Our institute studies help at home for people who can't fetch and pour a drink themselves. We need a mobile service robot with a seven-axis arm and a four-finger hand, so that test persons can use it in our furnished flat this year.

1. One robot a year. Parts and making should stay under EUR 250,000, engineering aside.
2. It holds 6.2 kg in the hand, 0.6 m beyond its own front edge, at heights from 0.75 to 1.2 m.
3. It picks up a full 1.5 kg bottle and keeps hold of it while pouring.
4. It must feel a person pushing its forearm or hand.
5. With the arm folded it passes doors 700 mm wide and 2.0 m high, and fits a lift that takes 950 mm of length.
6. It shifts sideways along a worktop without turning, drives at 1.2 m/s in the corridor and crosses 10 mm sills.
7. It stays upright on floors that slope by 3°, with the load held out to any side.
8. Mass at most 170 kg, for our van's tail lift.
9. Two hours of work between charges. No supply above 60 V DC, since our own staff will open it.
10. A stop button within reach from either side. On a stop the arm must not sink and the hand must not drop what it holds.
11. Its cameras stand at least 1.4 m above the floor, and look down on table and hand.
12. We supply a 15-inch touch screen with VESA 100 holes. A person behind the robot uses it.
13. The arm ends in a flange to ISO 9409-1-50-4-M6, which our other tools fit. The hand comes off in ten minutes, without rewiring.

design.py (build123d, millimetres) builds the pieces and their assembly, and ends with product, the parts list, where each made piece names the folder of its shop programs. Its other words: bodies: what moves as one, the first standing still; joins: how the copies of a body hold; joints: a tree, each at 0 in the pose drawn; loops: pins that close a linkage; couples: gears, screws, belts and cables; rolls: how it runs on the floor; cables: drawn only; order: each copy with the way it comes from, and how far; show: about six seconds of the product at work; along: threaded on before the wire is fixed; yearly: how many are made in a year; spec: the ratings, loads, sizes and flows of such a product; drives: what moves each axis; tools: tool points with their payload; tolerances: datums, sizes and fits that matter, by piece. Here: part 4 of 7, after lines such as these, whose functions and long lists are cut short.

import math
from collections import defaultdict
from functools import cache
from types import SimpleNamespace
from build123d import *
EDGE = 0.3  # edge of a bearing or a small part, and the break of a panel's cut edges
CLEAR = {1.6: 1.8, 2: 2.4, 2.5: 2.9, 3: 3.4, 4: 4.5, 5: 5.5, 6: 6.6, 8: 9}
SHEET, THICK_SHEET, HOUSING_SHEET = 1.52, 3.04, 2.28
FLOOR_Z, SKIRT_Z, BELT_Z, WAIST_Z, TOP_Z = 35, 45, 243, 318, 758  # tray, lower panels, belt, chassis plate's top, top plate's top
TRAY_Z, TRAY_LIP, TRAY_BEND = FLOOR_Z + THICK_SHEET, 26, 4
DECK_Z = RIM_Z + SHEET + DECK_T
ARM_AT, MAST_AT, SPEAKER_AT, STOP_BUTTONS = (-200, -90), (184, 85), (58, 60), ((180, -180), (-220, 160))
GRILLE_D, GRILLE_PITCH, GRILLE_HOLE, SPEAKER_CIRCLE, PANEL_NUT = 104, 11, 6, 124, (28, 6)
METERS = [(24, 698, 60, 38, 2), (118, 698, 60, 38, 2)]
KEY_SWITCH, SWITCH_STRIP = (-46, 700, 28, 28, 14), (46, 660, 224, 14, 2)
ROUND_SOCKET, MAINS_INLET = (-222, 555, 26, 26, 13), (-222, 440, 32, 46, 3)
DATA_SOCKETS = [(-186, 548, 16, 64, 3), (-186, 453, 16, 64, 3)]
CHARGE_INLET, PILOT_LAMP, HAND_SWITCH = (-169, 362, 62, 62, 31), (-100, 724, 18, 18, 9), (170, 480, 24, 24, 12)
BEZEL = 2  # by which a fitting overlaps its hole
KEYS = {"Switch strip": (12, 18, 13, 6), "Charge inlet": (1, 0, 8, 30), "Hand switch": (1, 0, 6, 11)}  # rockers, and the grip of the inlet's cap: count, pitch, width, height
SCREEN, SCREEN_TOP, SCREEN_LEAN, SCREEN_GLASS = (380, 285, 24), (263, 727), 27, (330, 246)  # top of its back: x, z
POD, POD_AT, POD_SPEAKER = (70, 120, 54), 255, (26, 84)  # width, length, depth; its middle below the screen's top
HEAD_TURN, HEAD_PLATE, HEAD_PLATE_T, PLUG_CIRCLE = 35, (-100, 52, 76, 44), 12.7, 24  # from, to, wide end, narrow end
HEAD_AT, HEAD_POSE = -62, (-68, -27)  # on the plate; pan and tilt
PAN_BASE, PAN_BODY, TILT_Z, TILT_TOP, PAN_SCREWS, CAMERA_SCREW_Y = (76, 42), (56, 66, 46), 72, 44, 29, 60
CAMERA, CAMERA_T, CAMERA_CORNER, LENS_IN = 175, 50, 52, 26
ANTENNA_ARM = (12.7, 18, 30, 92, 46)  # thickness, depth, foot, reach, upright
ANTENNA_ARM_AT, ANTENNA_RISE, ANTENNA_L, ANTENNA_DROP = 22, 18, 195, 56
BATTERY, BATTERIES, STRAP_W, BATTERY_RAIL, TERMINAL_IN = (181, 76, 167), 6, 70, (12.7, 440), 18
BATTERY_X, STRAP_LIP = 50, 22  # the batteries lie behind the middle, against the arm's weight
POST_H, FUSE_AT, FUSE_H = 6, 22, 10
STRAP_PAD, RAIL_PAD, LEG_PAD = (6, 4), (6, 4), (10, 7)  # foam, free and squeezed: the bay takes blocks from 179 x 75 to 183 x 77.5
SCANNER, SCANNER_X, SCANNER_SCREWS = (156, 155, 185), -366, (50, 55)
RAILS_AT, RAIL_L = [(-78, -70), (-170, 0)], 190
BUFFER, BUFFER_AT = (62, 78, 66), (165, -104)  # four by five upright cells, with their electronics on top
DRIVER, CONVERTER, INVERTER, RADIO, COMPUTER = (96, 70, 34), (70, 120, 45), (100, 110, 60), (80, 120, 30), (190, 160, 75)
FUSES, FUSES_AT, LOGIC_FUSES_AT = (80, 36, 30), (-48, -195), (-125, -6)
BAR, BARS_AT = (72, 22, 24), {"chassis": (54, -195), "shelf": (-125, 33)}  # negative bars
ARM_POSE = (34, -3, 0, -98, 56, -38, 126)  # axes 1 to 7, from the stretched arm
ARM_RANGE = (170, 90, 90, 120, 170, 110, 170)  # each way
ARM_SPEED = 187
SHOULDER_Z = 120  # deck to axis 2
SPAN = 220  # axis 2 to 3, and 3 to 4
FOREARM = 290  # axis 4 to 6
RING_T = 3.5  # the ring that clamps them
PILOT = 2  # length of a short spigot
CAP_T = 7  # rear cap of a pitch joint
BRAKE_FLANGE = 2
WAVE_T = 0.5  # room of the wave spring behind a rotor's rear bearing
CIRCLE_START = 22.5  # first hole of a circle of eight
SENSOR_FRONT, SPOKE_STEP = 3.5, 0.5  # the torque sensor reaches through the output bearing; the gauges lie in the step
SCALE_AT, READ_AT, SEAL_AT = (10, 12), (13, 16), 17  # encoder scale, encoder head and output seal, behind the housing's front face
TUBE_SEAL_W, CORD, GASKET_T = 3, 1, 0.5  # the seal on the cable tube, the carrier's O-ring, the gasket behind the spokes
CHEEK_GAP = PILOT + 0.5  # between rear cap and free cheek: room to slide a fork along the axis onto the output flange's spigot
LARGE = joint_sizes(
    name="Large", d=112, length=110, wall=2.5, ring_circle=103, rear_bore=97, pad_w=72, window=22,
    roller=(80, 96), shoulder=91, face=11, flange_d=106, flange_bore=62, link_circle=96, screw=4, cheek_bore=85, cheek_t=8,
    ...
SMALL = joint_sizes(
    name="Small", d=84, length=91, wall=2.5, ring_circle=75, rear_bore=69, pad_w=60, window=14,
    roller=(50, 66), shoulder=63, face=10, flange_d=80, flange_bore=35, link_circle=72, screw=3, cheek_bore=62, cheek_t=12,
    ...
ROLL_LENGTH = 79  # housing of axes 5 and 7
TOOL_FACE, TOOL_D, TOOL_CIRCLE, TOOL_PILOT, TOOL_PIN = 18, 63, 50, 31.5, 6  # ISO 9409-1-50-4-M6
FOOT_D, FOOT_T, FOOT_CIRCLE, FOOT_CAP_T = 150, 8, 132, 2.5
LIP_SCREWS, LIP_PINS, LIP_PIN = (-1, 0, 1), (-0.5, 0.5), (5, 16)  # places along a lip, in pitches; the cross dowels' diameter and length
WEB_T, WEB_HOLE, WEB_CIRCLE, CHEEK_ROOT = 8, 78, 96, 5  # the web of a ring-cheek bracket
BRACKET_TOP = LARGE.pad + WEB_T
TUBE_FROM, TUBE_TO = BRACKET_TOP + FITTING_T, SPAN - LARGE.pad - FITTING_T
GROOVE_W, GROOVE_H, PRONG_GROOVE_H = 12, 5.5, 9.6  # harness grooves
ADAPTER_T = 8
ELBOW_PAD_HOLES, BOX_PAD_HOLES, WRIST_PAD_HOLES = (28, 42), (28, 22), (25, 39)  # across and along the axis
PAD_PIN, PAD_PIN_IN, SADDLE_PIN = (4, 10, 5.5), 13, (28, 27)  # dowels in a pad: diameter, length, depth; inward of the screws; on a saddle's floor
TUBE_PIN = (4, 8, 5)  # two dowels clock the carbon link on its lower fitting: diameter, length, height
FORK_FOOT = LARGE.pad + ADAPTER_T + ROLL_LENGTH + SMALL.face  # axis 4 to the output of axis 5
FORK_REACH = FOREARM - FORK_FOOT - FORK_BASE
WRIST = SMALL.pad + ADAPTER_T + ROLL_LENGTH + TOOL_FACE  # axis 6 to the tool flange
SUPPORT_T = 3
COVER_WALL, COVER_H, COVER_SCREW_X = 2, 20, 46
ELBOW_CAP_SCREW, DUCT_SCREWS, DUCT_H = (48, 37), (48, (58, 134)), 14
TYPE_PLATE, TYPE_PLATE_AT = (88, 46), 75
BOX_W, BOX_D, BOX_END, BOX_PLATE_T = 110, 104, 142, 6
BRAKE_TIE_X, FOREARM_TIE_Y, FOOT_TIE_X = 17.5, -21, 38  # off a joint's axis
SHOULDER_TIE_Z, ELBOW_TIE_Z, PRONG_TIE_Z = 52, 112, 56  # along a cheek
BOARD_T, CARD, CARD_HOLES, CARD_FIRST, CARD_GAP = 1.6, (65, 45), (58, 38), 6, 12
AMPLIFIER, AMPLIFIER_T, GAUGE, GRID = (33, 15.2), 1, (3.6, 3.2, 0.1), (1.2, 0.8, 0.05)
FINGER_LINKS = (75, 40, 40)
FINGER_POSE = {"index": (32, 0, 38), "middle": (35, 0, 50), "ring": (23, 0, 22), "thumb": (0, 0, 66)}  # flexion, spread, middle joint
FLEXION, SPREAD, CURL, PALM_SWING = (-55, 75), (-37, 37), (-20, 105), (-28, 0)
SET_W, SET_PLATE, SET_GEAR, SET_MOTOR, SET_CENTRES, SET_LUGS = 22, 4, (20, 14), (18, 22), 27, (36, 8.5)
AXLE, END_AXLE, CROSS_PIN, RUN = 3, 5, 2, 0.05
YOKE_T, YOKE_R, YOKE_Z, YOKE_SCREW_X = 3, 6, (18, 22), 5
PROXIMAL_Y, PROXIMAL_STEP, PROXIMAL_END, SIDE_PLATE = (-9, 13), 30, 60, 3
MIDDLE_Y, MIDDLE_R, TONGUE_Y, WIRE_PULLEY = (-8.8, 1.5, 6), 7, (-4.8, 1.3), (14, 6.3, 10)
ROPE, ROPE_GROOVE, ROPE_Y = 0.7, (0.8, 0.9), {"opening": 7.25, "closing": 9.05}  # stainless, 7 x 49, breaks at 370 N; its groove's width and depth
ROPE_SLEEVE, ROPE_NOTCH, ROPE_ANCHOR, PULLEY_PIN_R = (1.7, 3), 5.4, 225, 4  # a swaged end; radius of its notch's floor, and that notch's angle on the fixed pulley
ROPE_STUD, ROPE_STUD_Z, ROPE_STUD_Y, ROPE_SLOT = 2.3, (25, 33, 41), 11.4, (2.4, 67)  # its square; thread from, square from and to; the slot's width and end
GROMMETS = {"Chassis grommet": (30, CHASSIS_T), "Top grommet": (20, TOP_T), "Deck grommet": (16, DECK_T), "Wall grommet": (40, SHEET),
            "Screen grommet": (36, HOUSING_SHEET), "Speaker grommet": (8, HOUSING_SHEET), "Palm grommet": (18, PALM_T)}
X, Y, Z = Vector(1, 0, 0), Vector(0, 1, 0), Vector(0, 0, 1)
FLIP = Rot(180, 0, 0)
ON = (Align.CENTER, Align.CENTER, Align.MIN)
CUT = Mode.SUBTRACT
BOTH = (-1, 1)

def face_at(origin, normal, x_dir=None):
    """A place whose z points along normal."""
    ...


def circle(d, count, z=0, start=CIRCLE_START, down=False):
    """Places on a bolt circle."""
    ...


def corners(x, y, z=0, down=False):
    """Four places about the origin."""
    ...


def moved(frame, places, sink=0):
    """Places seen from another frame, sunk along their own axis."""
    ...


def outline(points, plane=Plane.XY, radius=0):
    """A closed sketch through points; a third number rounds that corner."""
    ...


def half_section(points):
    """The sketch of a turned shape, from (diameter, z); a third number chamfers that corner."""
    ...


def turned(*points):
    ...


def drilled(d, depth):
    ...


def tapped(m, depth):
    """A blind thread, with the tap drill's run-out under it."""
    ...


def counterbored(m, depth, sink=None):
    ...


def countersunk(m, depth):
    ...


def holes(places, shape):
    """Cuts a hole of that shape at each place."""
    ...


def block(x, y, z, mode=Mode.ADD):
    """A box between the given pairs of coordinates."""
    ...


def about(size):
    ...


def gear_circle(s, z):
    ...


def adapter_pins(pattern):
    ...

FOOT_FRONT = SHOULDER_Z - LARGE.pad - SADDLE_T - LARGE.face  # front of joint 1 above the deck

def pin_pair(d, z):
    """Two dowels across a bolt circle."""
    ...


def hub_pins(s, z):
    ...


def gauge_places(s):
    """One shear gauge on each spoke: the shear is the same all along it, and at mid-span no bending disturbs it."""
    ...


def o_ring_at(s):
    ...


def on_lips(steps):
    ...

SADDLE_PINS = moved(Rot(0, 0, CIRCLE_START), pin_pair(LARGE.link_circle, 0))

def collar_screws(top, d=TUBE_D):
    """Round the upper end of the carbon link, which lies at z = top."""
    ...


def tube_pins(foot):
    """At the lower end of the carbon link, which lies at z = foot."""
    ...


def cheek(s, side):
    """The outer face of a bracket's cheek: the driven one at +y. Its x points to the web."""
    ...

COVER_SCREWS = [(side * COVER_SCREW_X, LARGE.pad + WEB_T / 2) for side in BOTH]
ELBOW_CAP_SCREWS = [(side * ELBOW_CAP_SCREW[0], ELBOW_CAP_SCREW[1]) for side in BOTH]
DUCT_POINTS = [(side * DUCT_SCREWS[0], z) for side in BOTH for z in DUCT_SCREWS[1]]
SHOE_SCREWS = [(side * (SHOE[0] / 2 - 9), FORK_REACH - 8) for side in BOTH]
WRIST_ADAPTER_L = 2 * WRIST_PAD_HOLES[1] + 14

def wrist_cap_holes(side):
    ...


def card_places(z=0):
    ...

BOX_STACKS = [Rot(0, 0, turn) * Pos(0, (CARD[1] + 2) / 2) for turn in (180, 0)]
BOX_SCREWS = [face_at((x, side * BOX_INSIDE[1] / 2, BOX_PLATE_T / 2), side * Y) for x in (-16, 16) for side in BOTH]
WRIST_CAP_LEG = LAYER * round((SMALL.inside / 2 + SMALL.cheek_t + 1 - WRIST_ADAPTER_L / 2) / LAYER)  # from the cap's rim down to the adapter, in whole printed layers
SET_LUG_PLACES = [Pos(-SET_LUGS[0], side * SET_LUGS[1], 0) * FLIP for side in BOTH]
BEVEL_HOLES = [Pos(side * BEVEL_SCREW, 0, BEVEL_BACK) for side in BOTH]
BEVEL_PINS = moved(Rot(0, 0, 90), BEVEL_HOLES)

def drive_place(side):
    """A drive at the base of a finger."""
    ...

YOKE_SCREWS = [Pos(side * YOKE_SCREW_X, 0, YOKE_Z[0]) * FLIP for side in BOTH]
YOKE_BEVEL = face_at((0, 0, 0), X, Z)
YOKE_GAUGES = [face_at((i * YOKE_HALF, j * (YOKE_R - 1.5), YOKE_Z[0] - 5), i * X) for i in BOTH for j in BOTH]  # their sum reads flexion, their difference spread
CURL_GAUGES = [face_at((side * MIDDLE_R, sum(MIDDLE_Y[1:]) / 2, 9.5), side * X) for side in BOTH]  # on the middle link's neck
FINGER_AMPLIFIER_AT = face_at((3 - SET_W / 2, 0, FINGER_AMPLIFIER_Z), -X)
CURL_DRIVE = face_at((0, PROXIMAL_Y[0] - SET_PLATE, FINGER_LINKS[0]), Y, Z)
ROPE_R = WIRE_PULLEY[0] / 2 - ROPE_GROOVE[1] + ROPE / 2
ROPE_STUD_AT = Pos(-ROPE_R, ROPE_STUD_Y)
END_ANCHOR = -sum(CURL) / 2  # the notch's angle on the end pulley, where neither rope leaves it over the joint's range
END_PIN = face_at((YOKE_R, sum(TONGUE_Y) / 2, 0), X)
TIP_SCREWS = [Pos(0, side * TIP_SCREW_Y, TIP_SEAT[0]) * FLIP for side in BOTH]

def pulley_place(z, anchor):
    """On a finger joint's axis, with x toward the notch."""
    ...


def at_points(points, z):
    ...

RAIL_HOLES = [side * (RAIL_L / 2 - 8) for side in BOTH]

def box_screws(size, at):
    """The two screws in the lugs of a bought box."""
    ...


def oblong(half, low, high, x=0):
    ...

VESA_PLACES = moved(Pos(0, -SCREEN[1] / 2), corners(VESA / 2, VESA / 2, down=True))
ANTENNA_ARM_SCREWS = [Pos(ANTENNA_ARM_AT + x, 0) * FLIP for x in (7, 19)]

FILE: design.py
@cache
def make_head_plate():
    start, end, wide, narrow = HEAD_PLATE
    half = [(start, wide / 2, 6), (HEAD_AT + wide / 2, wide / 2, 20), (end, narrow / 2, 8)]
    with BuildPart() as part:
        extrude(outline(half + [(x, -y, r) for x, y, r in reversed(half)]), HEAD_PLATE_T)
        holes(circle(PLUG_CIRCLE, 3, HEAD_PLATE_T, 60), countersunk(5, HEAD_PLATE_T))
        holes(moved(Pos(HEAD_AT, 0), corners(PAN_SCREWS, PAN_SCREWS, HEAD_PLATE_T)), drilled(CLEAR[4], HEAD_PLATE_T))
        holes(ANTENNA_ARM_SCREWS, counterbored(4, HEAD_PLATE_T))
    return part.part


ANTENNA_END = ANTENNA_ARM_AT + ANTENNA_ARM[2] + ANTENNA_ARM[3]
ANTENNA_LIFT = ANTENNA_ARM[3] * math.tan(math.radians(ANTENNA_RISE))
ANTENNA_SEAT = face_at((ANTENNA_END, 0, ANTENNA_LIFT), -X, -Y)  # on the arm's end, y up
ANTENNA_SCREWS = [(0, 22), (0, 38)]


@cache
def make_antenna_arm():
    t, depth, foot, reach, upright = ANTENNA_ARM
    start, knee, end = ANTENNA_ARM_AT, ANTENNA_ARM_AT + foot, ANTENNA_END
    shoulder = depth + (reach - depth) * math.tan(math.radians(ANTENNA_RISE))
    with BuildPart() as part:
        extrude(outline([(start, 0), (knee, 0), (end, ANTENNA_LIFT, 3), (end, ANTENNA_LIFT + upright, 2), (end - depth, ANTENNA_LIFT + upright, 2),
                         (end - depth, shoulder, 6), (knee - 8, depth - 3.5, 8), (start, depth - 3.5, 3)], Plane.XZ), t / 2, both=True)
        holes(ANTENNA_ARM_SCREWS, tapped(4, 8.5))
        holes(moved(ANTENNA_SEAT, at_points(ANTENNA_SCREWS, depth)), drilled(CLEAR[4], depth))
    return part.part


@cache
def make_antenna():
    """A whip on a clamp block; z = 0 lies on the arm, and the whip runs along y."""
    with BuildPart() as part:
        block(about(14), (15, 45), (-14, 0))
        with Locations(Pos(0, -ANTENNA_DROP, -8) * Rot(-90, 0, 0)):
            add(turned((0, 0), (14, 0, 2), (14, 30), (10, 36), (10, 104), (8, 108), (5, ANTENNA_L, 1.5), (0, ANTENNA_L)))
        holes(at_points(ANTENNA_SCREWS, 0), drilled(4, 8))
    return part.part


@cache
def make_pan_base():
    side, height = PAN_BASE
    with BuildPart() as part:
        with BuildSketch():
            RectangleRounded(side, side, 5)
        extrude(amount=height)
        holes([Pos(0, 0, height)], drilled(30 + RUN, 20))
        holes(corners(PAN_SCREWS, PAN_SCREWS, down=True), drilled(4, 10))
    return part.part


@cache
def make_pan_body():
    depth, width, height = PAN_BODY
    low = PAN_BASE[1] + 1
    with BuildPart() as part:
        block(about(depth), about(width), (low, low + height))
        fillet(edges().filter_by(Axis.Y).group_by(Axis.Z)[-1], 12)
        with Locations((0, 0, PAN_BASE[1] - 20)):
            Cylinder(15, 21, align=ON)
        holes([face_at((0, width / 2, TILT_Z), Y)], drilled(12 + RUN, width))
    return part.part


@cache
def make_tilt_bracket():
    """The origin lies on the tilt axis."""
    half = PAN_BODY[1] / 2 + 0.1
    with BuildPart() as part:
        extrude(outline([(-14, -14, 13), (14, -14, 13), (22, TILT_TOP), (-22, TILT_TOP)], Plane.XZ), half + 5, both=True)
        block(about(60), (-half, half), (-20, TILT_TOP - 5), CUT)
        block(about(44), about(2 * CAMERA_SCREW_Y + 14), (TILT_TOP - 5, TILT_TOP))
        Cylinder(6, 2 * half, rotation=(90, 0, 0))
        holes([Pos(0, side * CAMERA_SCREW_Y, TILT_TOP) for side in BOTH], drilled(CLEAR[4], 5))
    return part.part


LENSES = [face_at((-CAMERA_T / 2, y, z), -X) for y, z in ((LENS_IN - CAMERA / 2, LENS_IN), (CAMERA / 2 - LENS_IN, LENS_IN), (LENS_IN - CAMERA / 2, CAMERA - LENS_IN))]


@cache
def make_stereo_camera():
    """Three cameras at the corners of a right triangle; it looks along -x."""
    half = CAMERA / 2
    with BuildPart() as part:
        extrude(outline([(-half, 0), (half, 0), (half, CAMERA_CORNER), (CAMERA_CORNER - half, CAMERA), (-half, CAMERA)], Plane.YZ, 8), CAMERA_T / 2, both=True)
        chamfer(edges().filter_by(Plane.YZ), 4)
        extrude(outline([(12 - half, 12), (half - 12, 12), (half - 12, CAMERA_CORNER - 5), (CAMERA_CORNER - half - 5, CAMERA - 12), (12 - half, CAMERA - 12)], Plane.YZ.offset(CAMERA_T / 2), 4), -1.5, mode=CUT)
        holes(LENSES, turned((0, 0), (24, 0), (14, -5), (0, -4)))
        holes([Pos(0, side * CAMERA_SCREW_Y) * FLIP for side in BOTH], drilled(4, 9))
    return part.part


# ================================================================ bought electrics
@cache
def make_rivet(grip):
    with BuildPart() as part:
        revolve(half_section([(0, 2.4), (4.4, 1.8), (7, 0), (4, 0), (4, -grip), (7, -grip), (4.4, -grip - 1.8), (0, -grip - 2.4)]), Axis.Z)
    return part.part


BATTERY_PLACES = [Pos(BATTERY_X, (k - (BATTERIES - 1) / 2) * BATTERY[1], TRAY_Z) for k in range(BATTERIES)]
BATTERY_POSTS = [Pos(side * (BATTERY[0] / 2 - TERMINAL_IN), 0, BATTERY[2] + POST_H) for side in BOTH]


@cache
def make_battery():
    length, width, height = BATTERY
    with BuildPart() as part:
        Box(length, width, height, align=ON)
        fillet(edges().filter_by(Axis.Z), 4)
        with Locations(*[(side * (length / 2 - TERMINAL_IN), 0, height) for side in BOTH]):
            Cylinder(6, POST_H, align=ON)
        holes(BATTERY_POSTS, drilled(5, 8))
    return part.part


@cache
def make_strap_pad():
    with BuildPart() as part:
        Box(STRAP_W - 10, BATTERIES * BATTERY[1] - 16, STRAP_PAD[0], align=ON)
    return part.part


@cache
def make_rail_pad():
    with BuildPart() as part:
        Box(BATTERY_RAIL[1], 12, RAIL_PAD[0], align=ON)
    return part.part


@cache
def make_leg_pad():
    with BuildPart() as part:
        Box(STRAP_W - 10, BATTERY[2] - 27, LEG_PAD[0], align=ON)
    return part.part


@cache
def make_terminal_fuse():
    """On a tongue that is screwed to the battery's post."""
    with BuildPart() as part:
        block((-FUSE_AT, 7), about(14), (0, 3))
        with Locations((-FUSE_AT, 0)):
            Box(20, 20, FUSE_H, align=ON)
        holes([Pos(0, 0, 3)], drilled(CLEAR[5], 3))
    return part.part


@cache
def make_fuse_block():
    with BuildPart() as part:
        add(lugged_box(FUSES))
    return part.part


@cache
def make_negative_bar():
    with BuildPart() as part:
        add(lugged_box(BAR))
    return part.part


@cache
def make_laser_scanner():
    """A block with a half-round window in front."""
    depth, width, height = SCANNER
    with BuildPart() as part:
        extrude(outline([(-depth / 2, -width / 2, 45), (depth / 2, -width / 2, 3), (depth / 2, width / 2, 3), (-depth / 2, width / 2, 45)]), height)
        block((-depth, 10), about(width), (45, 115), CUT)
        with Locations((0, 0, 45)):
            Cone(52, 68, 70, align=ON)
        holes(corners(*SCANNER_SCREWS, down=True), drilled(6, 12))
    return part.part


def lugged_box(size, fins=0):
    """A case with a lug for one screw at each end."""
    length, width, height = size
    with BuildPart() as part:
        Box(length, width, height, align=ON)
        chamfer(edges().filter_by(Axis.X).group_by(Axis.Z)[-1], 2)
        Box(length + 24, width / 2, 2, align=ON)
        if fins:
            with Locations((0, 0, height)), GridLocations(length / (fins + 1), 1, fins, 1):
                Box(length / (fins + 1) / 2, width, 12, mode=CUT)
        holes(at_points(box_screws(size, (0, 0)), 2), drilled(CLEAR[4], 2))
    return part.part


@cache
def make_wheel_driver():
    return lugged_box(DRIVER, 6)


@cache
def make_logic_converter():
    return lugged_box(CONVERTER, 5)


@cache
def make_hand_converter():
    return lugged_box(CONVERTER, 5)


@cache
def make_hand_buffer():
    return lugged_box(BUFFER)


@cache
def make_arm_inverter():
    return lugged_box(INVERTER, 7)


@cache
def make_radio():
    return lugged_box(RADIO)


@cache
def make_computer():
    return lugged_box(COMPUTER, 12)


@cache
def make_top_hat_rail():
    """EN 60715, 35 x 7.5."""
    half = [(13.5, 0), (13.5, 6.5), (17.5, 6.5), (17.5, 7.5), (12.5, 7.5), (12.5, 1)]
    with BuildPart() as part:
        extrude(outline(half + [(-x, z) for x, z in reversed(half)], Plane.XZ), RAIL_L / 2, both=True)
        holes([Pos(0, y, 1) for y in RAIL_HOLES], drilled(CLEAR[4], 1))
    return part.part


def rail_device(width):
    """A case that clips on the top-hat rail."""
    half = [(17.5, 7.5), (17.5, 6.5), (16.9, 6.5), (18.5, 4), (42, 4), (42, 48), (22, 48), (22, 70)]
    with BuildPart() as part:
        extrude(outline(half + [(-x, z) for x, z in reversed(half)], Plane.XZ), width / 2, both=True)
    return part.part


RAIL_DEVICES = {"Breaker": (-52, 36), "Contactor": (-4, 54), "Safety relay": (38, 23), "Logic breaker": (62, 18),
                "Inlet breaker": (-48, 54), "Inlet diodes": (8, 54), "Hand fuse": (56, 36)}  # place on the rail, width
ON_RAIL = [("Breaker", "Contactor", "Safety relay", "Logic breaker"), ("Inlet breaker", "Inlet diodes", "Hand fuse")]
RAIL_PLACE = {piece: Pos(x, y + RAIL_DEVICES[piece][0], WAIST_Z) for (x, y), some in zip(RAILS_AT, ON_RAIL) for piece in some}


@cache
def make_breaker():
    return rail_device(RAIL_DEVICES["Breaker"][1])


@cache
def make_logic_breaker():
    return rail_device(RAIL_DEVICES["Logic breaker"][1])


@cache
def make_inlet_breaker():
    return rail_device(RAIL_DEVICES["Inlet breaker"][1])


@cache
def make_inlet_diodes():
    return rail_device(RAIL_DEVICES["Inlet diodes"][1])


@cache
def make_hand_fuse():
    return rail_device(RAIL_DEVICES["Hand fuse"][1])


@cache
def make_contactor():
    return rail_device(RAIL_DEVICES["Contactor"][1])


@cache
def make_safety_relay():
    return rail_device(RAIL_DEVICES["Safety relay"][1])


FITTINGS = {  # name: sizes, how far it stands out, depth behind the panel
    "Panel meter": (METERS, 4, 30), "Key switch": ([KEY_SWITCH], 10, 34), "Switch strip": ([SWITCH_STRIP], 5, 18),
    "Service socket": ([ROUND_SOCKET], 8, 24), "Supply inlet": ([MAINS_INLET], 5, 28), "Serial socket": (DATA_SOCKETS[:1], 6, 16),
    "Network socket": (DATA_SOCKETS[1:], 6, 16), "Charge inlet": ([CHARGE_INLET], 6, 36), "Pilot lamp": ([PILOT_LAMP], 6, 24),
    "Hand switch": ([HAND_SWITCH], 6, 24)}


@cache
def make_fitting(name):
    """Snaps into its hole: a bezel in front, a body with two barbs behind. z = 0 lies on the panel."""
    ((_, _, width, height, radius), *_), proud, depth = FITTINGS[name]
    inside = width - 2 * BEZEL - 0.2, height - 2 * BEZEL - 0.2
    with BuildPart() as part:
        for size, amount in ((width, height), proud), (inside, -depth):
            with BuildSketch():
                Circle(size[0] / 2) if 2 * radius == width else RectangleRounded(*size, max(radius - 1, 1))
            extrude(amount=amount)
        with BuildSketch(Plane.XY.offset(proud)):
            Circle(width / 2 - 4) if 2 * radius == width else RectangleRounded(width - 7, height - 7, 1)
        extrude(amount=-1, mode=CUT)
        if name in KEYS:
            count, pitch, *key = KEYS[name]
            with BuildSketch(Plane.XY.offset(proud - 1)):
                with GridLocations(pitch, 0, count, 1):
                    RectangleRounded(*key, 1)
            extrude(amount=3)
        for side in BOTH:
            edge = side * inside[0] / 2
            extrude(outline([(edge - side, -SHEET), (edge + side * 0.6, -SHEET), (edge - side, -SHEET - 8)], Plane.XZ), 2, both=True)
    return part.part


@cache
def make_stop_switch():
    """Collar, threaded neck and contact block; z = 0 lies on the deck."""
    with BuildPart() as part:
        revolve(half_section([(0, -48), (19, -48), (19, -16), (22, -16), (22, 0), (28, 0), (28, 10, 2), (18, 10), (18, 4), (0, 4)]), Axis.Z)
    return part.part


@cache
def make_stop_mushroom():
    with BuildPart() as part:
        revolve(half_section([(0, 4), (18, 4), (18, 18), (34, 20), (34, 26), (24, 30), (0, 31)]), Axis.Z)
    return part.part


@cache
def make_deck_speaker():
    with BuildPart() as part:
        revolve(half_section([(0, -14), (GRILLE_D - 4, 0), (SPEAKER_CIRCLE + 12, 0), (SPEAKER_CIRCLE + 12, -5), (GRILLE_D + 4, -5), (56, -26), (56, -40), (0, -40)]), Axis.Z)
        holes(circle(SPEAKER_CIRCLE, 4, start=45), drilled(4, 5))
    return part.part


@cache
def make_pod_speaker():
    with BuildPart() as part:
        with BuildSketch(Plane.XY.offset(-1)):
            SlotOverall(POD_SPEAKER[1], POD_SPEAKER[0], rotation=90)
        extrude(amount=-19)
    return part.part


@cache
def make_screen():
    width, height, depth = SCREEN
    with BuildPart() as part:
        extrude(outline(oblong(width / 2, -height, 0), radius=8), depth)
        chamfer(faces().sort_by(Axis.Z)[-1].edges(), 2)
        with BuildSketch(Plane.XY.offset(depth)):
            with Locations((0, -height / 2)):
                Rectangle(*SCREEN_GLASS)
        extrude(amount=-4, mode=CUT)
        holes(VESA_PLACES, drilled(4, 10))
    return part.part


@cache
def make_screen_gasket():
    with BuildPart() as part:
        with BuildSketch(Plane.XY.offset(SCREEN[2] - 4)):
            with Locations((0, -SCREEN[1] / 2)):
                Rectangle(*(size - 3 for size in SCREEN_GLASS))
                Rectangle(*(size - 19 for size in SCREEN_GLASS), mode=CUT)
        extrude(amount=1)
    return part.part


@cache
def make_screen_glass():
    with BuildPart() as part:
        with Locations((0, -SCREEN[1] / 2, SCREEN[2] - 2)):
            Box(*(size - 3 for size in SCREEN_GLASS), 2)
    return part.part


@cache
def make_grommet(name):
    """A flanged rubber bush, 3 % over its hole; z = 0 lies on the sheet."""
    hole, t = GROMMETS[name]
    with BuildPart() as part:
        revolve(half_section([(hole - 3, -t), (hole * 1.03, -t, EDGE), (hole * 1.03, 0), (hole * 1.12, 0), (hole * 1.12, 1.5, EDGE), (hole - 3, 1.5, EDGE)]), Axis.Z)
    return part.part


# ================================================================ how it goes together
placed, bodies = defaultdict(list), defaultdict(list, platform=[])
standard_parts, joins, joints, couples, drives, loops, cables = {}, [], [], [], [], [], []
# Screws go in with medium thread lock, but for those through plastic and those of panels and boards. Dowels are m6 in H7, with retaining compound.
SCREW_KINDS = {"Cap": "ISO4762", "Button": "ISO7380", "Countersunk": "ISO10642", "Set": "ISO4026"}


def numbers(vector):
    return [round(v, 5) for v in vector]


def pointing(frame, way):
    return numbers((frame * Pos(Vector(way))).position - frame.position)


class Stage:
    """A sub-assembly: its copies, in the order in which they are put. Places and ways are given in its frame."""

    def __init__(self, name, frame, body):
        self.name, self.frame, self.body, self.steps, self.groups = name, frame, body, [], []

    def copy(self, piece, place, body=None):
        placed[piece].append(self.frame * place)
        name = f"{piece}-{len(placed[piece])}"
        bodies[body or self.body].append(name)
        return name

    def step(self, names, way, travel):
        self.steps.append({"put": names, "from": pointing(self.frame, way), "travel": travel} if self.steps else {"put": names})

    def put(self, piece, place=Pos(), way=Z, travel=60, body=None, join=None):
        """One copy; join is (the copy that holds it, how)."""
        name = self.copy(piece, place, body)
        self.step([name], way, travel)
        if join:
            joins.append([name, *join])
        return name

    def several(self, piece, places, travel=30, body=None):
        """Copies that each come in along their own z."""
        names, ways = [self.copy(piece, place, body) for place in places], defaultdict(list)
        for name, place in zip(names, places):
            ways[tuple(round(v, 4) + 0 for v in pointing(place, Z))].append(name)
        for way, some in ways.items():
            self.step(some, way, travel)
        return names

    def unit(self, parts, way=Z, travel=60):
        """The parts (piece, place, body) of one bought unit, in one step."""
        names = [self.copy(*part) for part in parts]
        self.step(names, way, travel)
        return names

    def screws(self, kind, m, length, places, body=None, travel=0):
        piece = f"{kind} screw M{m}x{length}"
        standard_parts[piece] = {"bought": f"{SCREW_KINDS[kind]} M{m}x{length}"}
        return self.several(piece, places, travel or length + 2, body)

    def dowel(self, d, length, place, holder, body=None, travel=0):
        piece = f"Dowel {d}x{length}"
        standard_parts[piece] = {"bought": f"ISO2338 {d}x{length}"}
        return self.put(piece, place, pointing(place, Z), travel or length + 15, body, (holder, "press"))

    def pull_dowels(self, d, length, places, holder, body=None):
        for place in places:
            self.put(f"Pull dowel {d}x{length}", place, pointing(place, Z), length + 15, body, (holder, "press"))

    def grommets(self, piece, places, holder):
        joins.extend([name, holder, "press"] for name in self.several(piece, places, GROMMETS[piece][1] + 2))

    def clinch_nuts(self, m, places, sheet):
        standard_parts[f"Clinch nut M{m}"] = {"bought": f"CLINCH M{m}"}
        joins.extend([name, sheet, "press"] for name in self.several(f"Clinch nut M{m}", places, 4))

    def bearing(self, number, place, inner_body, outer_body, way, travel=40):
        names = [f"Bearing {number} {part} ring" for part in ("inner", "outer")]
        for name in names:
            standard_parts[name] = {"bought": f"BEARING {number}"}  # all with contact seals on both sides (2RS)
        return self.unit([(names[0], place, inner_body), (names[1], place, outer_body)], way, travel)

    def take(self, other, way=Z, travel=100, spigot=None):
        """Fits a stage that was built aside. spigot: the side from which it makes a last short move onto its pilot."""
        self.groups += [*other.groups, {"group": other.name, "steps": other.steps}]
        if spigot:
            moves = Vector(spigot) * (PILOT + CHEEK_GAP) / 2, Vector(way) * travel
            self.steps.append({"put": ["@" + other.name], "path": [pointing(self.frame, move) for move in moves]})
        else:
            self.step(["@" + other.name], way, travel)


def hinge(name, on, moves, frame, axis=Z, limits=None, at=0, after=None):
    """A hinge through the frame's origin; its limits count from the straight pose, and it is drawn at the angle at."""
    joints.append({"name": name, "type": "hinge", "on": on, "moves": moves, "at": numbers(frame.position), "axis": pointing(frame, axis),
                   **({"range": [limit - at for limit in limits]} if limits else {}), **({"after": after} if after else {})})


def press(*pairs):
    joins.extend([a, b, "press"] for a, b in pairs)


def spot(frame, x, y, z):
    return (frame * Pos(x, y, z)).position


def cable(d, finish, way, radius=0, beside=(0, 0)):
    """way: (body, corner), each corner rounded. beside: its place in a bundle, which twists only where it goes from one body to the next."""
    points, radius = [Vector(point) for _, point in way], radius or 4 * d
    legs = [b - a for a, b in zip(points, points[1:])]
    normals = [a.normalized().cross(b.normalized()) for a, b in zip(legs, legs[1:])]
    across = next((n.normalized() for n in normals if n.length > 0.01), X)
    stations = [(way[0][0], points[0], legs[0].normalized(), across)]
    for k, normal in enumerate(normals, 1):
        body, heading, turn = way[k][0], legs[k - 1].normalized(), legs[k - 1].get_angle(legs[k])
        if normal.length < 0.01:
            stations.append((body, points[k], heading, across))
            continue
        normal, slope = normal.normalized(), math.tan(math.radians(turn / 2))
        if body != way[k - 1][0]:
            across = normal * math.copysign(1, normal.dot(across))
        back = min(radius * slope, (points[k] - stations[-1][1]).length - 0.5, legs[k].length * (0.6 if k < len(normals) else 0.95))
        spoke = heading.cross(normal) * (back / slope)
        centre, steps = points[k] - heading * back - spoke, math.ceil(turn / 50)
        for step in range(steps + 1):
            here = [v.rotate(Axis((0, 0, 0), normal), turn * step / steps) for v in (spoke, heading, across)]
            stations.append((body, centre + here[0], here[1], here[2]))
        across = stations[-1][3]
    stations.append((way[-1][0], points[-1], legs[-1].normalized(), across))
    cables.append({"d": d, "finish": finish, "through": [
        [body, numbers(point + across * beside[0] + heading.cross(across) * beside[1]), numbers(heading)] for body, point, heading, across in stations]})

# ---------------------------------------------------------------- arm
LINK = [Pos(*ARM_AT, DECK_Z)]
ARM_AXES = [Z, Y, X, Y, Z, Y, Z]
for rise, axis, angle in zip((0, SHOULDER_Z, SPAN, SPAN, 0, FOREARM, WRIST), ARM_AXES, ARM_POSE):
    LINK.append(LINK[-1] * Pos(0, 0, rise) * Rot(*(axis * angle)))
LINK_BODY = ["platform", *(f"link {k}" for k in range(1, 8))]
JOINT_FRAME, OUTPUT_FRAME = {}, {}
for k in range(1, 8):
    hinge(f"axis {k}", LINK_BODY[k - 1], LINK_BODY[k], LINK[k], ARM_AXES[k - 1], (-ARM_RANGE[k - 1], ARM_RANGE[k - 1]), ARM_POSE[k - 1])


def terminal_place(s):
    """On the back of the brake, where the joint's own leads meet its cable."""
    return Pos(0, s.brake_d / 2 - 6, -s.end_at) * FLIP


# On the back of the brakes that the harness passes; they are drawn tight through the rear cap's bore, before the support flange goes in
BRAKE_TIES = {2: [("Harness tie", BRAKE_TIE_X, 0)], 3: [("Harness tie", BRAKE_TIE_X, 0)], 4: [("Harness tie", -BRAKE_TIE_X, 0), ("Forearm tie", 0, FOREARM_TIE_Y)],
              6: [("Forearm tie", BRAKE_TIE_X, 0)]}


def build_joint(k, s, housing, frame, output_frame, fixed, turning, flange=None):
    """Motor, brake, sealed gear, sensors and output bearing in their housing. The housing is on body fixed, the flange on body turning."""
    JOINT_FRAME[k], OUTPUT_FRAME[k] = frame, output_frame
    n, fast, out = s.name, f"rotor {k}", frame.inverse() * output_frame

    shaft = Stage(f"rotor shaft {k}", frame, fast)
    spindle = shaft.put(f"{n} rotor shaft")
    magnets = shaft.put(f"{n} rotor", way=-Z, join=(spindle, "glue"))

    motor = Stage(f"motor {k}", frame, fixed)
    case = motor.put(f"{n} motor housing")
    windings = motor.put(f"{n} stator", way=-Z, join=(case, "glue"))
    front = motor.bearing(s.ball, Pos(0, 0, -s.ball_at - s.ball_w), fast, fixed, -Z)
    motor.take(shaft, -Z, 60)
    rear = motor.bearing(s.ball, Pos(0, 0, WAVE_T - s.shield_at - s.ball_w), fast, fixed, -Z)
    motor.put(f"{n} wave spring", way=-Z, travel=20)
    motor.put(f"{n} motor shield", way=-Z, travel=30)
    brake = motor.unit([(f"{n} brake", Pos(), fixed), (f"{n} brake disc", Pos(), fast)], -Z, 30)
    motor.screws("Cap", 3, s.brake_screw_l, circle(s.spline_circle, 4, -s.brake_at - BRAKE_FLANGE, 45, down=True))
    motor.put("Joint terminal", terminal_place(s), -Z, 10, join=(brake[0], "glue"))
    for piece, x, y in BRAKE_TIES.get(k, []):
        motor.put(piece, Pos(x, y, -s.end_at) * FLIP, -Z, 10, join=(brake[0], "glue"))
    press((front[0], spindle), (rear[0], spindle), (front[1], case))

    sensor = Stage(f"torque sensor {k}", output_frame, turning)
    spokes = sensor.put(f"{n} torque sensor")
    joins.extend([gauge, spokes, "glue"] for gauge in sensor.several("Strain gauge", gauge_places(s), 5))
    sensor.put(f"{n} window gasket", way=-Z, travel=25, join=(spokes, "glue"))
    sensor.put(f"{n} encoder scale", way=-Z, travel=20, join=(spokes, "glue"))
    cup = sensor.put(f"{n} flexspline", way=-Z, travel=25)
    for place in hub_pins(s, 10 - s.boss_at - s.boss_t):
        sensor.dowel(s.hub_pin, 10, place * FLIP, spokes, travel=40)
    sensor.screws("Cap", s.hub_screw, s.hub_screw_l, circle(s.hub_circle, s.hub_screws, -s.boss_at - s.boss_t, down=True))
    tube = sensor.put(f"{n} cable tube", way=-Z, travel=45, join=(spokes, "glue"))
    sensor.put("Torque amplifier", Pos(0, 0, SENSOR_FRONT), travel=10, join=(spokes, "glue"))
    sensor.put(f"{n} tube bush", Pos(0, 0, SENSOR_FRONT + AMPLIFIER_T), travel=10, join=(tube, "press"))
    for place in pin_pair(s.sensor_circle, SENSOR_FRONT - s.screw - 2):
        sensor.dowel(s.screw, 2 * s.screw + 4, place, spokes)

    seals = Stage(f"seal carrier {k}", frame, fixed)
    carrier = seals.put(f"{n} seal carrier")
    seals.put(f"{n} output seal", Pos(0, 0, -SEAL_AT), -Z, 10, join=(carrier, "press"))
    seals.put(f"{n} encoder head", travel=15, join=(carrier, "glue"))
    seals.put(f"{n} O-ring", Pos(0, 0, -o_ring_at(s)), -Z, 10)
    standard_parts[f"{n} O-ring"] = {"bought": f"ORING {s.roller[1] - 2 * CORD}x{CORD}"}

    joint = Stage(f"joint {k}", frame, fixed)
    joint.housing = joint.put(housing)
    joint.take(motor, -Z, 90)
    joint.put(f"{n} circular spline", travel=40)
    joint.screws("Cap", s.screw, s.gear_screw_l, gear_circle(s, -s.spline_at))
    cam = joint.put(f"{n} wave generator", travel=40, body=fast, join=(spindle, "glue"))
    joint.put(f"{n} tube seal", Pos(0, 0, -s.spline_at) * FLIP, travel=30, body=fast, join=(cam, "press"))
    joint.take(seals, Z, 25)
    joint.take(sensor, Z, 100)
    joint.put(f"{n} tube bush", out * Pos(0, 0, -s.tube_at) * FLIP, -Z, 30, turning, (tube, "press"))
    joint.unit([(f"{n} cross roller inner ring", out, turning), (f"{n} cross roller outer ring", Pos(), fixed)], Z, 15)
    joint.put(f"{n} bearing ring", travel=10)
    joint.screws("Countersunk", 3, 10, circle(s.ring_circle, 8, RING_T))
    joint.flange = joint.put(flange or f"{n} output flange", out, travel=15, body=turning)
    joint.screws("Cap", s.screw, s.flange_screw_l, moved(out, circle(s.sensor_circle, 8, s.face - s.screw - 0.5)), turning)

    sense = Vector(pointing(frame, Z)).dot(Vector(pointing(LINK[k], ARM_AXES[k - 1]))) * (1 if fixed == LINK_BODY[k - 1] else -1)
    hinge(f"motor {k}", fixed, fast, frame)
    couples.append({"follows": f"motor {k}", "drive": f"axis {k}", "ratio": -round(sense) * s.ratio, "between": [cam, cup], "unit": True})
    drives.append({"joint": f"axis {k}", "by": [windings, magnets], "rated": s.rated, "peak": s.peak, "speed": ARM_SPEED, "brake": True})
    return joint


def build_pitch_joint(k, s, housing, housing_frame, fork_frame, fixed, turning):
    """Both frames lie on the axis, which is their y; the housing's z points away from its pad, the fork's to its web."""
    joint = build_joint(k, s, housing, housing_frame * face_at((0, s.middle, 0), Y, -Z), fork_frame * face_at((0, s.middle, 0), Y, Z), fixed, turning)
    joint.put(f"{s.name} rear cap", Pos(0, 0, -s.length), -Z, 10)
    joint.screws("Countersunk", 3, 10, circle(s.ring_circle, 8, -s.length - 3.5, down=True))
    return joint


def close_fork(stage, s, fork_frame, joint, body, sink=None):
    """Screws the driven cheek to the output flange, and slides the support flange into the other. Its bearing is pressed on beforehand, with the flange lying on the anvil."""
    local = stage.frame.inverse() * fork_frame
    driven, free = local * cheek(s, 1), local * cheek(s, -1)
    support = Stage(f"support of {joint.name}", stage.frame * free, body)
    journal = support.put(f"{s.name} support flange")
    inner, _ = support.bearing(s.support, Pos(0, 0, -s.cheek_t - CHEEK_GAP - CAP_T), body, joint.body, -Z, 15)
    press((inner, journal))
    stage.take(support, pointing(free, Z), 25)
    stage.screws("Button", s.screw, 10, moved(free, circle(s.link_circle, 4, SUPPORT_T)), body)
    stage.pull_dowels(s.dowel, s.cheek_t + 4, moved(driven, pin_pair(s.link_circle, -s.cheek_t - 4)), joint.flange, body)
    stage.screws("Cap", s.screw, s.cheek_screw_l, moved(driven, circle(s.link_circle, 8), sink or s.screw + 0.5), body)


def tie_on_cheek(stage, piece, s, fork_frame, along, fork, body, sink=0):
    """On the driven cheek, so far from the axis."""
    place = stage.frame.inverse() * fork_frame * cheek(s, 1) * Pos(along, 0, -sink)
    stage.put(piece, place, pointing(place, Z), 15, body, (fork, "glue"))


def fit_covers(stage, s, fork_frame, piece, points, body):
    covers = []
    for side in BOTH:
        place = stage.frame.inverse() * fork_frame * face_at((0, side * (s.inside / 2 + s.cheek_t), 0), side * Y, -side * X)
        covers.append((stage.put(piece, place, pointing(place, Z), 30, body), place))
        stage.screws("Button", 3, 10, [place * Pos(x, y, 4) for x, y in points], body, 35)
    return covers


BLOCK = ["Power converter", "Joint processor", "Supply board", "Joint processor", "Power converter"]
CARD_FRAME = {}


def stack_cards(stage, label, base, boards, body=None):
    """Boards on spacers, one above the other; each gets its plugs before it is set down."""
    z, CARD_FRAME[label] = 0, []
    for k, board in enumerate(boards):
        gap = CARD_GAP if k else CARD_FIRST
        stage.several(f"Spacer M3x{gap}", moved(base, card_places(z)), 10, body)
        stage.put(board, base * Pos(0, 0, z + gap), pointing(base, Z), 20, body)
        CARD_FRAME[label].append(stage.frame * base * Pos(0, 0, z + gap + BOARD_T))
        z += gap + BOARD_T
    stage.screws("Button", 3, 6, moved(base, card_places(z)), body)


def pin_pad(joint, pad, points):
    """Presses the dowels into a housing's pad, on which the frame pad lies."""
    for point in points:
        joint.dowel(*PAD_PIN[:2], joint.frame.inverse() * pad * Pos(*point, -PAD_PIN[2]), joint.housing)


def close_lips(stage, saddle, joint, body=None):
    stage.pull_dowels(*LIP_PIN, moved(saddle, on_lips(LIP_PINS), LIP_PIN[1]), joint.housing, body)
    stage.screws("Cap", 5, 16, moved(saddle, on_lips(LIP_SCREWS)), body)


def build_roll_joint(k, frame, output_frame, adapter, flange=None):
    joint = build_joint(k, SMALL, "Roll housing", frame, output_frame, LINK_BODY[k - 1], LINK_BODY[k], flange)
    joint.put(adapter, Pos(0, 0, -ROLL_LENGTH - ADAPTER_T), -Z, 10)
    joint.screws("Countersunk", 3, 14, circle(SMALL.ring_circle, 8, -ROLL_LENGTH - ADAPTER_T, down=True))
    return joint


QUARTER = Rot(0, 0, -90)
UPPER_FORK = LINK[3] * QUARTER  # the bracket on joint 3, driven at +x
ELBOW_FORK = LINK[3] * Pos(0, 0, SPAN) * Rot(0, 180, 0)
WRIST_FORK = LINK[5] * Pos(0, 0, FOREARM) * Rot(0, 180, 0)
BOX_FRAME = LINK[4] * Pos(0, 0, -LARGE.pad) * Rot(0, 180, 0)

def build_arm(robot):
    # Link 6: joint 6 with joint 7 on its pad
    wrist = build_pitch_joint(6, SMALL, "Wrist housing", LINK[6] * Rot(0, 180, 0), WRIST_FORK, "link 6", "link 5")
    pad = wrist.frame.inverse() * LINK[6] * Pos(0, 0, SMALL.pad)
    roll = build_roll_joint(7, LINK[6] * Pos(0, 0, WRIST - TOOL_FACE), LINK[7] * Pos(0, 0, -TOOL_FACE), "Wrist adapter", "Tool flange")
    pin_pad(wrist, wrist.frame * pad, adapter_pins(WRIST_PAD_HOLES))
    wrist.take(roll, X, 20)
    wrist.screws("Cap", 4, 14, moved(pad, corners(*WRIST_PAD_HOLES, ADAPTER_T)))

    # Link 4: joint 4 between joint 5 and the box of boards
    elbow = build_pitch_joint(4, LARGE, "Elbow housing", LINK[4] * Rot(0, 180, 0), ELBOW_FORK, "link 4", "link 3")
    local = elbow.frame.inverse()
    front = Pos(0, 0, FORK_FOOT - SMALL.face)
    forearm = build_roll_joint(5, LINK[4] * front, LINK[5] * front, "Forearm adapter")
    pin_pad(elbow, LINK[4] * Pos(0, 0, LARGE.pad), adapter_pins(ELBOW_PAD_HOLES))
    elbow.take(forearm, X, 20)
    elbow.screws("Cap", 5, 16, moved(local * LINK[4], corners(*ELBOW_PAD_HOLES, LARGE.pad + ADAPTER_T)))
    box = local * BOX_FRAME
    elbow.put("Box plate", box, -X, 10)
    elbow.screws("Countersunk", 4, 12, moved(box, corners(*BOX_PAD_HOLES, BOX_PLATE_T)))
    for label, stack in zip(("elbow", "wrist"), BOX_STACKS):
        stack_cards(elbow, label, box * stack * Pos(0, 0, BOX_PLATE_T), BLOCK)
    elbow.put("Elbow box", box, -X, 115)
    elbow.screws("Button", 3, 8, moved(box, BOX_SCREWS, -COVER_WALL - 0.3))

    # Link 3: two brackets back to back
    upper = Stage("link 3", UPPER_FORK, "link 3")
    upper.put("Ring bracket")
    fork = upper.put("Elbow fork", UPPER_FORK.inverse() * ELBOW_FORK, travel=10)
    upper.screws("Countersunk", 4, 14, circle(WEB_CIRCLE, 8, LARGE.pad, down=True))
    tie_on_cheek(upper, "Harness tie", LARGE, ELBOW_FORK, ELBOW_TIE_Z, fork, "link 3")

    # Link 2: bracket and carbon tube, and joint 3 on the fitting that closes it
    column = Stage("link 2", LINK[2], "link 2")
    tie_on_cheek(column, "Shoulder tie", LARGE, LINK[2], SHOULDER_TIE_Z, column.put("Ring bracket"), "link 2")
    lower = column.put("Lower fitting", Pos(0, 0, BRACKET_TOP), travel=10)
    column.screws("Countersunk", 4, 16, circle(WEB_CIRCLE, 8, LARGE.pad, down=True))
    tube = column.put("Carbon link", travel=20, join=(lower, "glue"))
    for place in moved(Pos(), tube_pins(TUBE_FROM), TUBE_PIN[1]):
        column.dowel(*TUBE_PIN[:2], place, lower)
    column.put("Link collar", travel=20, join=(tube, "glue"))
    column.put("Link grommet", way=Y, travel=10, join=(tube, "press"))
    lid = Stage("joint 3 on its fitting", LINK[2] * Pos(0, 0, SPAN - LARGE.pad) * QUARTER, "link 2")
    lid.put("Upper fitting")
    third = build_pitch_joint(3, LARGE, "Shoulder housing", LINK[2] * Pos(0, 0, SPAN) * QUARTER, UPPER_FORK, "link 2", "link 3")
    pin_pad(third, lid.frame * FLIP, [(SADDLE_PIN[0], -SADDLE_PIN[1])])
    lid.take(third, Z, 20)
    close_lips(lid, Pos(), third)

    # Joint 1 is bolted to the platform, and the rest goes on from the foot outward
    front = Pos(0, 0, FOOT_FRONT)
    foot = build_joint(1, LARGE, "Foot housing", LINK[0] * front, LINK[1] * front * Rot(0, 0, CIRCLE_START), "platform", "link 1")
    cap = foot.put("Foot cap", Pos(0, 0, -LARGE.length), -Z, 10)
    foot.screws("Countersunk", 3, 8, circle(LARGE.ring_circle, 4, -LARGE.length - FOOT_CAP_T, down=True))
    foot.put("Harness tie", Pos(FOOT_TIE_X, 0, -LARGE.length - FOOT_CAP_T) * FLIP, -Z, 10, join=(cap, "glue"))
    robot.take(foot, Z, 90)
    robot.screws("Cap", 6, 65, moved(LINK[0], circle(FOOT_CIRCLE, 8, FOOT_T)))
    saddle = LINK[1] * Pos(0, 0, SHOULDER_Z - LARGE.pad)
    robot.put("Shoulder saddle", saddle, travel=10, body="link 1")
    robot.pull_dowels(LARGE.dowel, 12, moved(saddle, SADDLE_PINS, 12), foot.flange, "link 1")
    robot.screws("Cap", 4, 10, moved(saddle, circle(LARGE.link_circle, 8, start=0), 4.5), "link 1")
    second = build_pitch_joint(2, LARGE, "Shoulder housing", LINK[1] * Pos(0, 0, SHOULDER_Z), LINK[2], "link 1", "link 2")
    pin_pad(second, saddle * FLIP, [(SADDLE_PIN[0], -SADDLE_PIN[1])])
    robot.take(second, Z, 20)
    close_lips(robot, saddle, second, "link 1")
    robot.take(column, pointing(LINK[2], Z), 120, pointing(LINK[2], Y))
    close_fork(robot, LARGE, LINK[2], second, "link 2")

    # The harness is drawn into the open tube; its boards go in from above, and joint 3 closes it
    stack_cards(robot, "shoulder", LINK[2] * Pos(0, 0, TUBE_FROM), BLOCK, "link 2")
    robot.take(lid, pointing(LINK[2], Z), 25)
    robot.screws("Countersunk", 4, 10, moved(LINK[2], collar_screws(TUBE_TO)), "link 2")
    robot.take(upper, pointing(LINK[3], Z), 120, pointing(UPPER_FORK, Y))
    close_fork(robot, LARGE, UPPER_FORK, third, "link 3")
    robot.take(elbow, pointing(LINK[3], Z), 120, pointing(ELBOW_FORK, -Y))
    close_fork(robot, LARGE, ELBOW_FORK, elbow, "link 3")
    fork = robot.put("Forearm fork", WRIST_FORK, pointing(LINK[5], Z), 10, "link 5")
    tie_on_cheek(robot, "Prong tie", SMALL, WRIST_FORK, PRONG_TIE_Z, fork, "link 5", PRONG_GROOVE_H)
    robot.screws("Countersunk", 3, 16, moved(WRIST_FORK, circle(SMALL.link_circle, 8, FORK_REACH, down=True)), "link 5")
    robot.pull_dowels(SMALL.dowel, 16, [WRIST_FORK * place * FLIP for place in pin_pair(SMALL.link_circle, FORK_REACH + 16)], forearm.flange, "link 5")
    robot.take(wrist, pointing(LINK[5], Z), 95, pointing(WRIST_FORK, -Y))
    close_fork(robot, SMALL, WRIST_FORK, wrist, "link 5", 5)

    fit_covers(robot, LARGE, LINK[2], "Shoulder cover", COVER_SCREWS, "link 2")
    fit_covers(robot, LARGE, UPPER_FORK, "Upper arm cover", COVER_SCREWS, "link 3")
    duct, place = fit_covers(robot, LARGE, ELBOW_FORK, "Elbow duct", DUCT_POINTS, "link 3")[0]
    robot.put("Type plate", place * Pos(0, TYPE_PLATE_AT, DUCT_H), pointing(place, Z), 10, "link 3", (duct, "glue"))
    fit_covers(robot, LARGE, ELBOW_FORK, "Elbow cap", ELBOW_CAP_SCREWS, "link 3")
    fit_covers(robot, SMALL, WRIST_FORK, "Prong shoe", SHOE_SCREWS, "link 5")
    for side in BOTH:
        cap = LINK[6] * face_at((0, side * (WRIST_ADAPTER_L / 2 + WRIST_CAP_LEG), 0), side * Y, -side * X)
        robot.put("Wrist cap", cap, pointing(cap, Z), 30, "link 6")
        robot.screws("Cap", 3, 10, moved(LINK[6] * Pos(0, 0, SMALL.pad), wrist_cap_holes(side), -4), "link 6")
    return roll.flange

# ---------------------------------------------------------------- hand
HAND = LINK[7]
FINGER_FRAME = {}
NEIGHBOURS = {"index": ["middle"], "middle": ["index", "ring"], "ring": ["middle"], "thumb": []}  # these draw back before a finger spreads fully


def seat_sleeve(stage, rope, pulley, place, way, body):
    """Lays a rope's swaged end into a pulley's notch, with a drop of retaining compound."""
    at = place * Pos(ROPE_NOTCH + ROPE_SLEEVE[0] / 2, 0, ROPE_Y[rope] - WIRE_PULLEY[1]) * Rot(90, 0, 0)
    stage.put("Rope sleeve", at, pointing(place, way), 15, body, (pulley, "glue"))


def lay_ropes(name):
    """Two crossed ropes move the end joint. The closing one runs on round the fixed pulley to its stud, whose nut draws both to 30 N; the curl drive's peak adds up to 214 N."""
    (_, first, second, third), curl = FINGER_FRAME[name], FINGER_POSE[name][2]
    proximal, middle, distal = (f"{name} {link}" for link in ("proximal", "middle", "distal"))
    lean = math.degrees(math.asin(2 * ROPE_R / FINGER_LINKS[1]))
    clear = math.degrees(math.asin(ROPE_SLEEVE[1] / 2 / ROPE_R))

    def wrap(frame, y, start, end, owners):
        """In a groove, from one angle to the other."""
        steps = math.ceil(abs(end - start) / 40)
        places = [frame * Rot(0, start + (end - start) * k / steps, 0) for k in range(steps + 1)]
        return [[owners[2 * k > steps], numbers(spot(place, 0, y, ROPE_R)), pointing(place, X * math.copysign(1, end - start))] for k, place in enumerate(places)]

    stud = [proximal, numbers(spot(first * ROPE_STUD_AT, 0, 0, ROPE_STUD_Z[2])), pointing(first, Z)]
    for (rope, y), side, start, lead in zip(ROPE_Y.items(), (1, -1), (ROPE_ANCHOR - clear, -90), ([], [stud])):
        near = wrap(second, y, start - curl, side * (90 - lean), (proximal, middle))
        far = wrap(third, y, -side * (90 + lean) - curl, END_ANCHOR - side * clear, (middle, distal))
        cables.append({"d": ROPE, "finish": "steel", "through": lead + near + far})


def build_finger(name, frame, holder):
    """One finger, from the tip back to its base. frame lies where the two axes of the base meet."""
    flexion, spread, curl = FINGER_POSE[name]
    cross, first, second, third = (f"{name} {part}" for part in ("cross", "proximal", "middle", "distal"))
    at_cross = frame * Rot(0, flexion, 0)
    at_first = at_cross * Rot(spread, 0, 0)
    at_second = at_first * Pos(0, 0, FINGER_LINKS[0]) * Rot(0, curl, 0)
    at_third = at_second * Pos(0, 0, FINGER_LINKS[1]) * Rot(0, curl, 0)
    FINGER_FRAME[name] = frame, at_first, at_second, at_third
    hinge(f"{name} flexion", holder, cross, frame, Y, FLEXION, flexion)
    hinge(f"{name} spread", cross, first, at_cross, X, SPREAD, spread, {f"{other} flexion": FLEXION[0] - FINGER_POSE[other][0] for other in NEIGHBOURS[name]})
    hinge(f"{name} curl", first, second, at_second, Y, CURL, curl)
    hinge(f"{name} end", second, third, at_third, Y, CURL, curl)
    on_axle = lambda z, y: face_at((0, y, z), Y)

    tip = Stage(f"{name} tip", at_third, third)
    distal = tip.put("Distal link")
    sensor = tip.put("Fingertip sensor", travel=10)
    tip.screws("Cap", 2, 6, TIP_SCREWS)
    tip.put("Fingertip", travel=20, join=(sensor, "glue"))

    middle = Stage(f"{name} middle link", at_second, second)
    link = middle.put("Middle link")
    end_joint = at_second.inverse() * at_third
    middle.take(tip, pointing(end_joint, Z), 20)
    place = end_joint * pulley_place(0, END_ANCHOR)
    pulley = middle.put("End pulley", place, Y, 20, third, (distal, "glue"))
    middle.dowel(CROSS_PIN, 10, end_joint * END_PIN * Pos(0, 0, -1) * FLIP, distal, third)
    for rope in ROPE_Y:
        seat_sleeve(middle, rope, pulley, place, Z, third)
    middle.put("Middle shell", way=-Z, travel=60, join=(link, "glue"))
    joins.extend([gauge, link, "glue"] for gauge in middle.several("Finger gauge", CURL_GAUGES, 5))

    finger = Stage(f"{name} links", at_first, first)
    proximal = finger.put("Proximal link")
    place = pulley_place(FINGER_LINKS[0], ROPE_ANCHOR)
    pulley = finger.put("Wire pulley", place, -Y, 25, join=(proximal, "glue"))
    finger.dowel(CROSS_PIN, 2 * SIDE_PLATE, on_axle(FINGER_LINKS[0] - PULLEY_PIN_R, PROXIMAL_Y[1] - 2 * SIDE_PLATE), proximal)
    finger.take(middle, pointing(at_first.inverse() * at_second, Z), 25)
    seat_sleeve(finger, "opening", pulley, place, X, first)
    finger.put("Rope stud", ROPE_STUD_AT, Y, 10)
    output = at_first.inverse() * at_second * face_at((0, PROXIMAL_Y[0] - SET_PLATE, 0), Y, -X)
    curl_drive = finger.unit([("Finger drive", CURL_DRIVE, first), ("Finger drive output", output, second)], -Y, 25)
    finger.screws("Countersunk", 2, 8, moved(CURL_DRIVE, SET_LUG_PLACES))
    finger.dowel(AXLE, 12, on_axle(FINGER_LINKS[0], PROXIMAL_Y[1] - 12), proximal)
    finger.put("Finger amplifier", FINGER_AMPLIFIER_AT, -X, 10, join=(proximal, "glue"))
    finger.put("Proximal shell", way=-Z, travel=70, join=(proximal, "glue"))
    standard_parts["Nut M2"] = {"bought": "ISO10511 M2"}
    finger.put("Nut M2", ROPE_STUD_AT * Pos(0, 0, PROXIMAL_STEP) * FLIP, -Z, 15)
    yoke = finger.put("Finger yoke", way=-Z, travel=10)
    finger.screws("Cap", 2.5, 8, YOKE_SCREWS)
    joins.extend([gauge, yoke, "glue"] for gauge in finger.several("Finger gauge", YOKE_GAUGES, 5))
    driven = finger.put("Cross bevel", YOKE_BEVEL, -Z, 20)
    finger.screws("Cap", 1.6, 6, moved(YOKE_BEVEL, BEVEL_HOLES, -YOKE_T))
    for place in moved(YOKE_BEVEL, BEVEL_PINS, YOKE_T):
        finger.dowel(CROSS_PIN, 2 * YOKE_T, place, yoke)
    idler = finger.put("Cross bevel", face_at((RUN, 0, 0), -X, Z), -Z, 20, f"{name} idler")
    finger.put("Finger cross", at_first.inverse() * at_cross * Rot(90, 0, 0), -Z, 20, cross)
    finger.dowel(AXLE, 24, face_at((-12, 0, 0), X), yoke)

    base = Stage(f"{name} finger", frame, holder)
    base.block = base.put("Finger base")
    base.drives = []
    for side, label in zip(BOTH, "AB"):
        wheel, turn = f"{name} input {label}", Rot(0, flexion - side * spread, 0)
        drive = Stage(f"{name} drive {label}", frame, holder)
        parts = drive.unit([("Finger drive", drive_place(side), holder), ("Finger drive output", turn * drive_place(side), wheel)])
        bevel = drive.put("Input bevel", turn * face_at((0, 0, 0), side * Y, Z), -side * Y, 8, wheel)
        base.take(drive, side * Y, 25)
        base.screws("Countersunk", 2, 8, moved(drive_place(side), SET_LUG_PLACES))
        if side < 0:
            base.take(finger, Y, 40)
        hinge(wheel, cross, wheel, frame, Y)
        couples.append({"follows": wheel, "drive": f"{name} spread", "ratio": -side, "between": [bevel, driven]})
        base.drives.append(parts)
    hinge(f"{name} idler", cross, f"{name} idler", at_cross, X)
    couples.append({"follows": f"{name} idler", "drive": f"{name} input B", "ratio": 1, "between": [idler, bevel]})
    couples.append({"follows": f"{name} end", "drive": f"{name} curl", "ratio": 1, "cable": True})
    drives.append({"joint": f"{name} flexion", "by": base.drives[0], "with": f"{name} spread", "rated": 3.4, "peak": 4.8, "speed": 360})
    drives.append({"joint": f"{name} spread", "by": base.drives[1], "with": f"{name} flexion", "rated": 3.4, "peak": 4.8, "speed": 360})
    drives.append({"joint": f"{name} curl", "by": curl_drive, "rated": 1.7, "peak": 2.4, "speed": 360})
    lay_ropes(name)
    return base
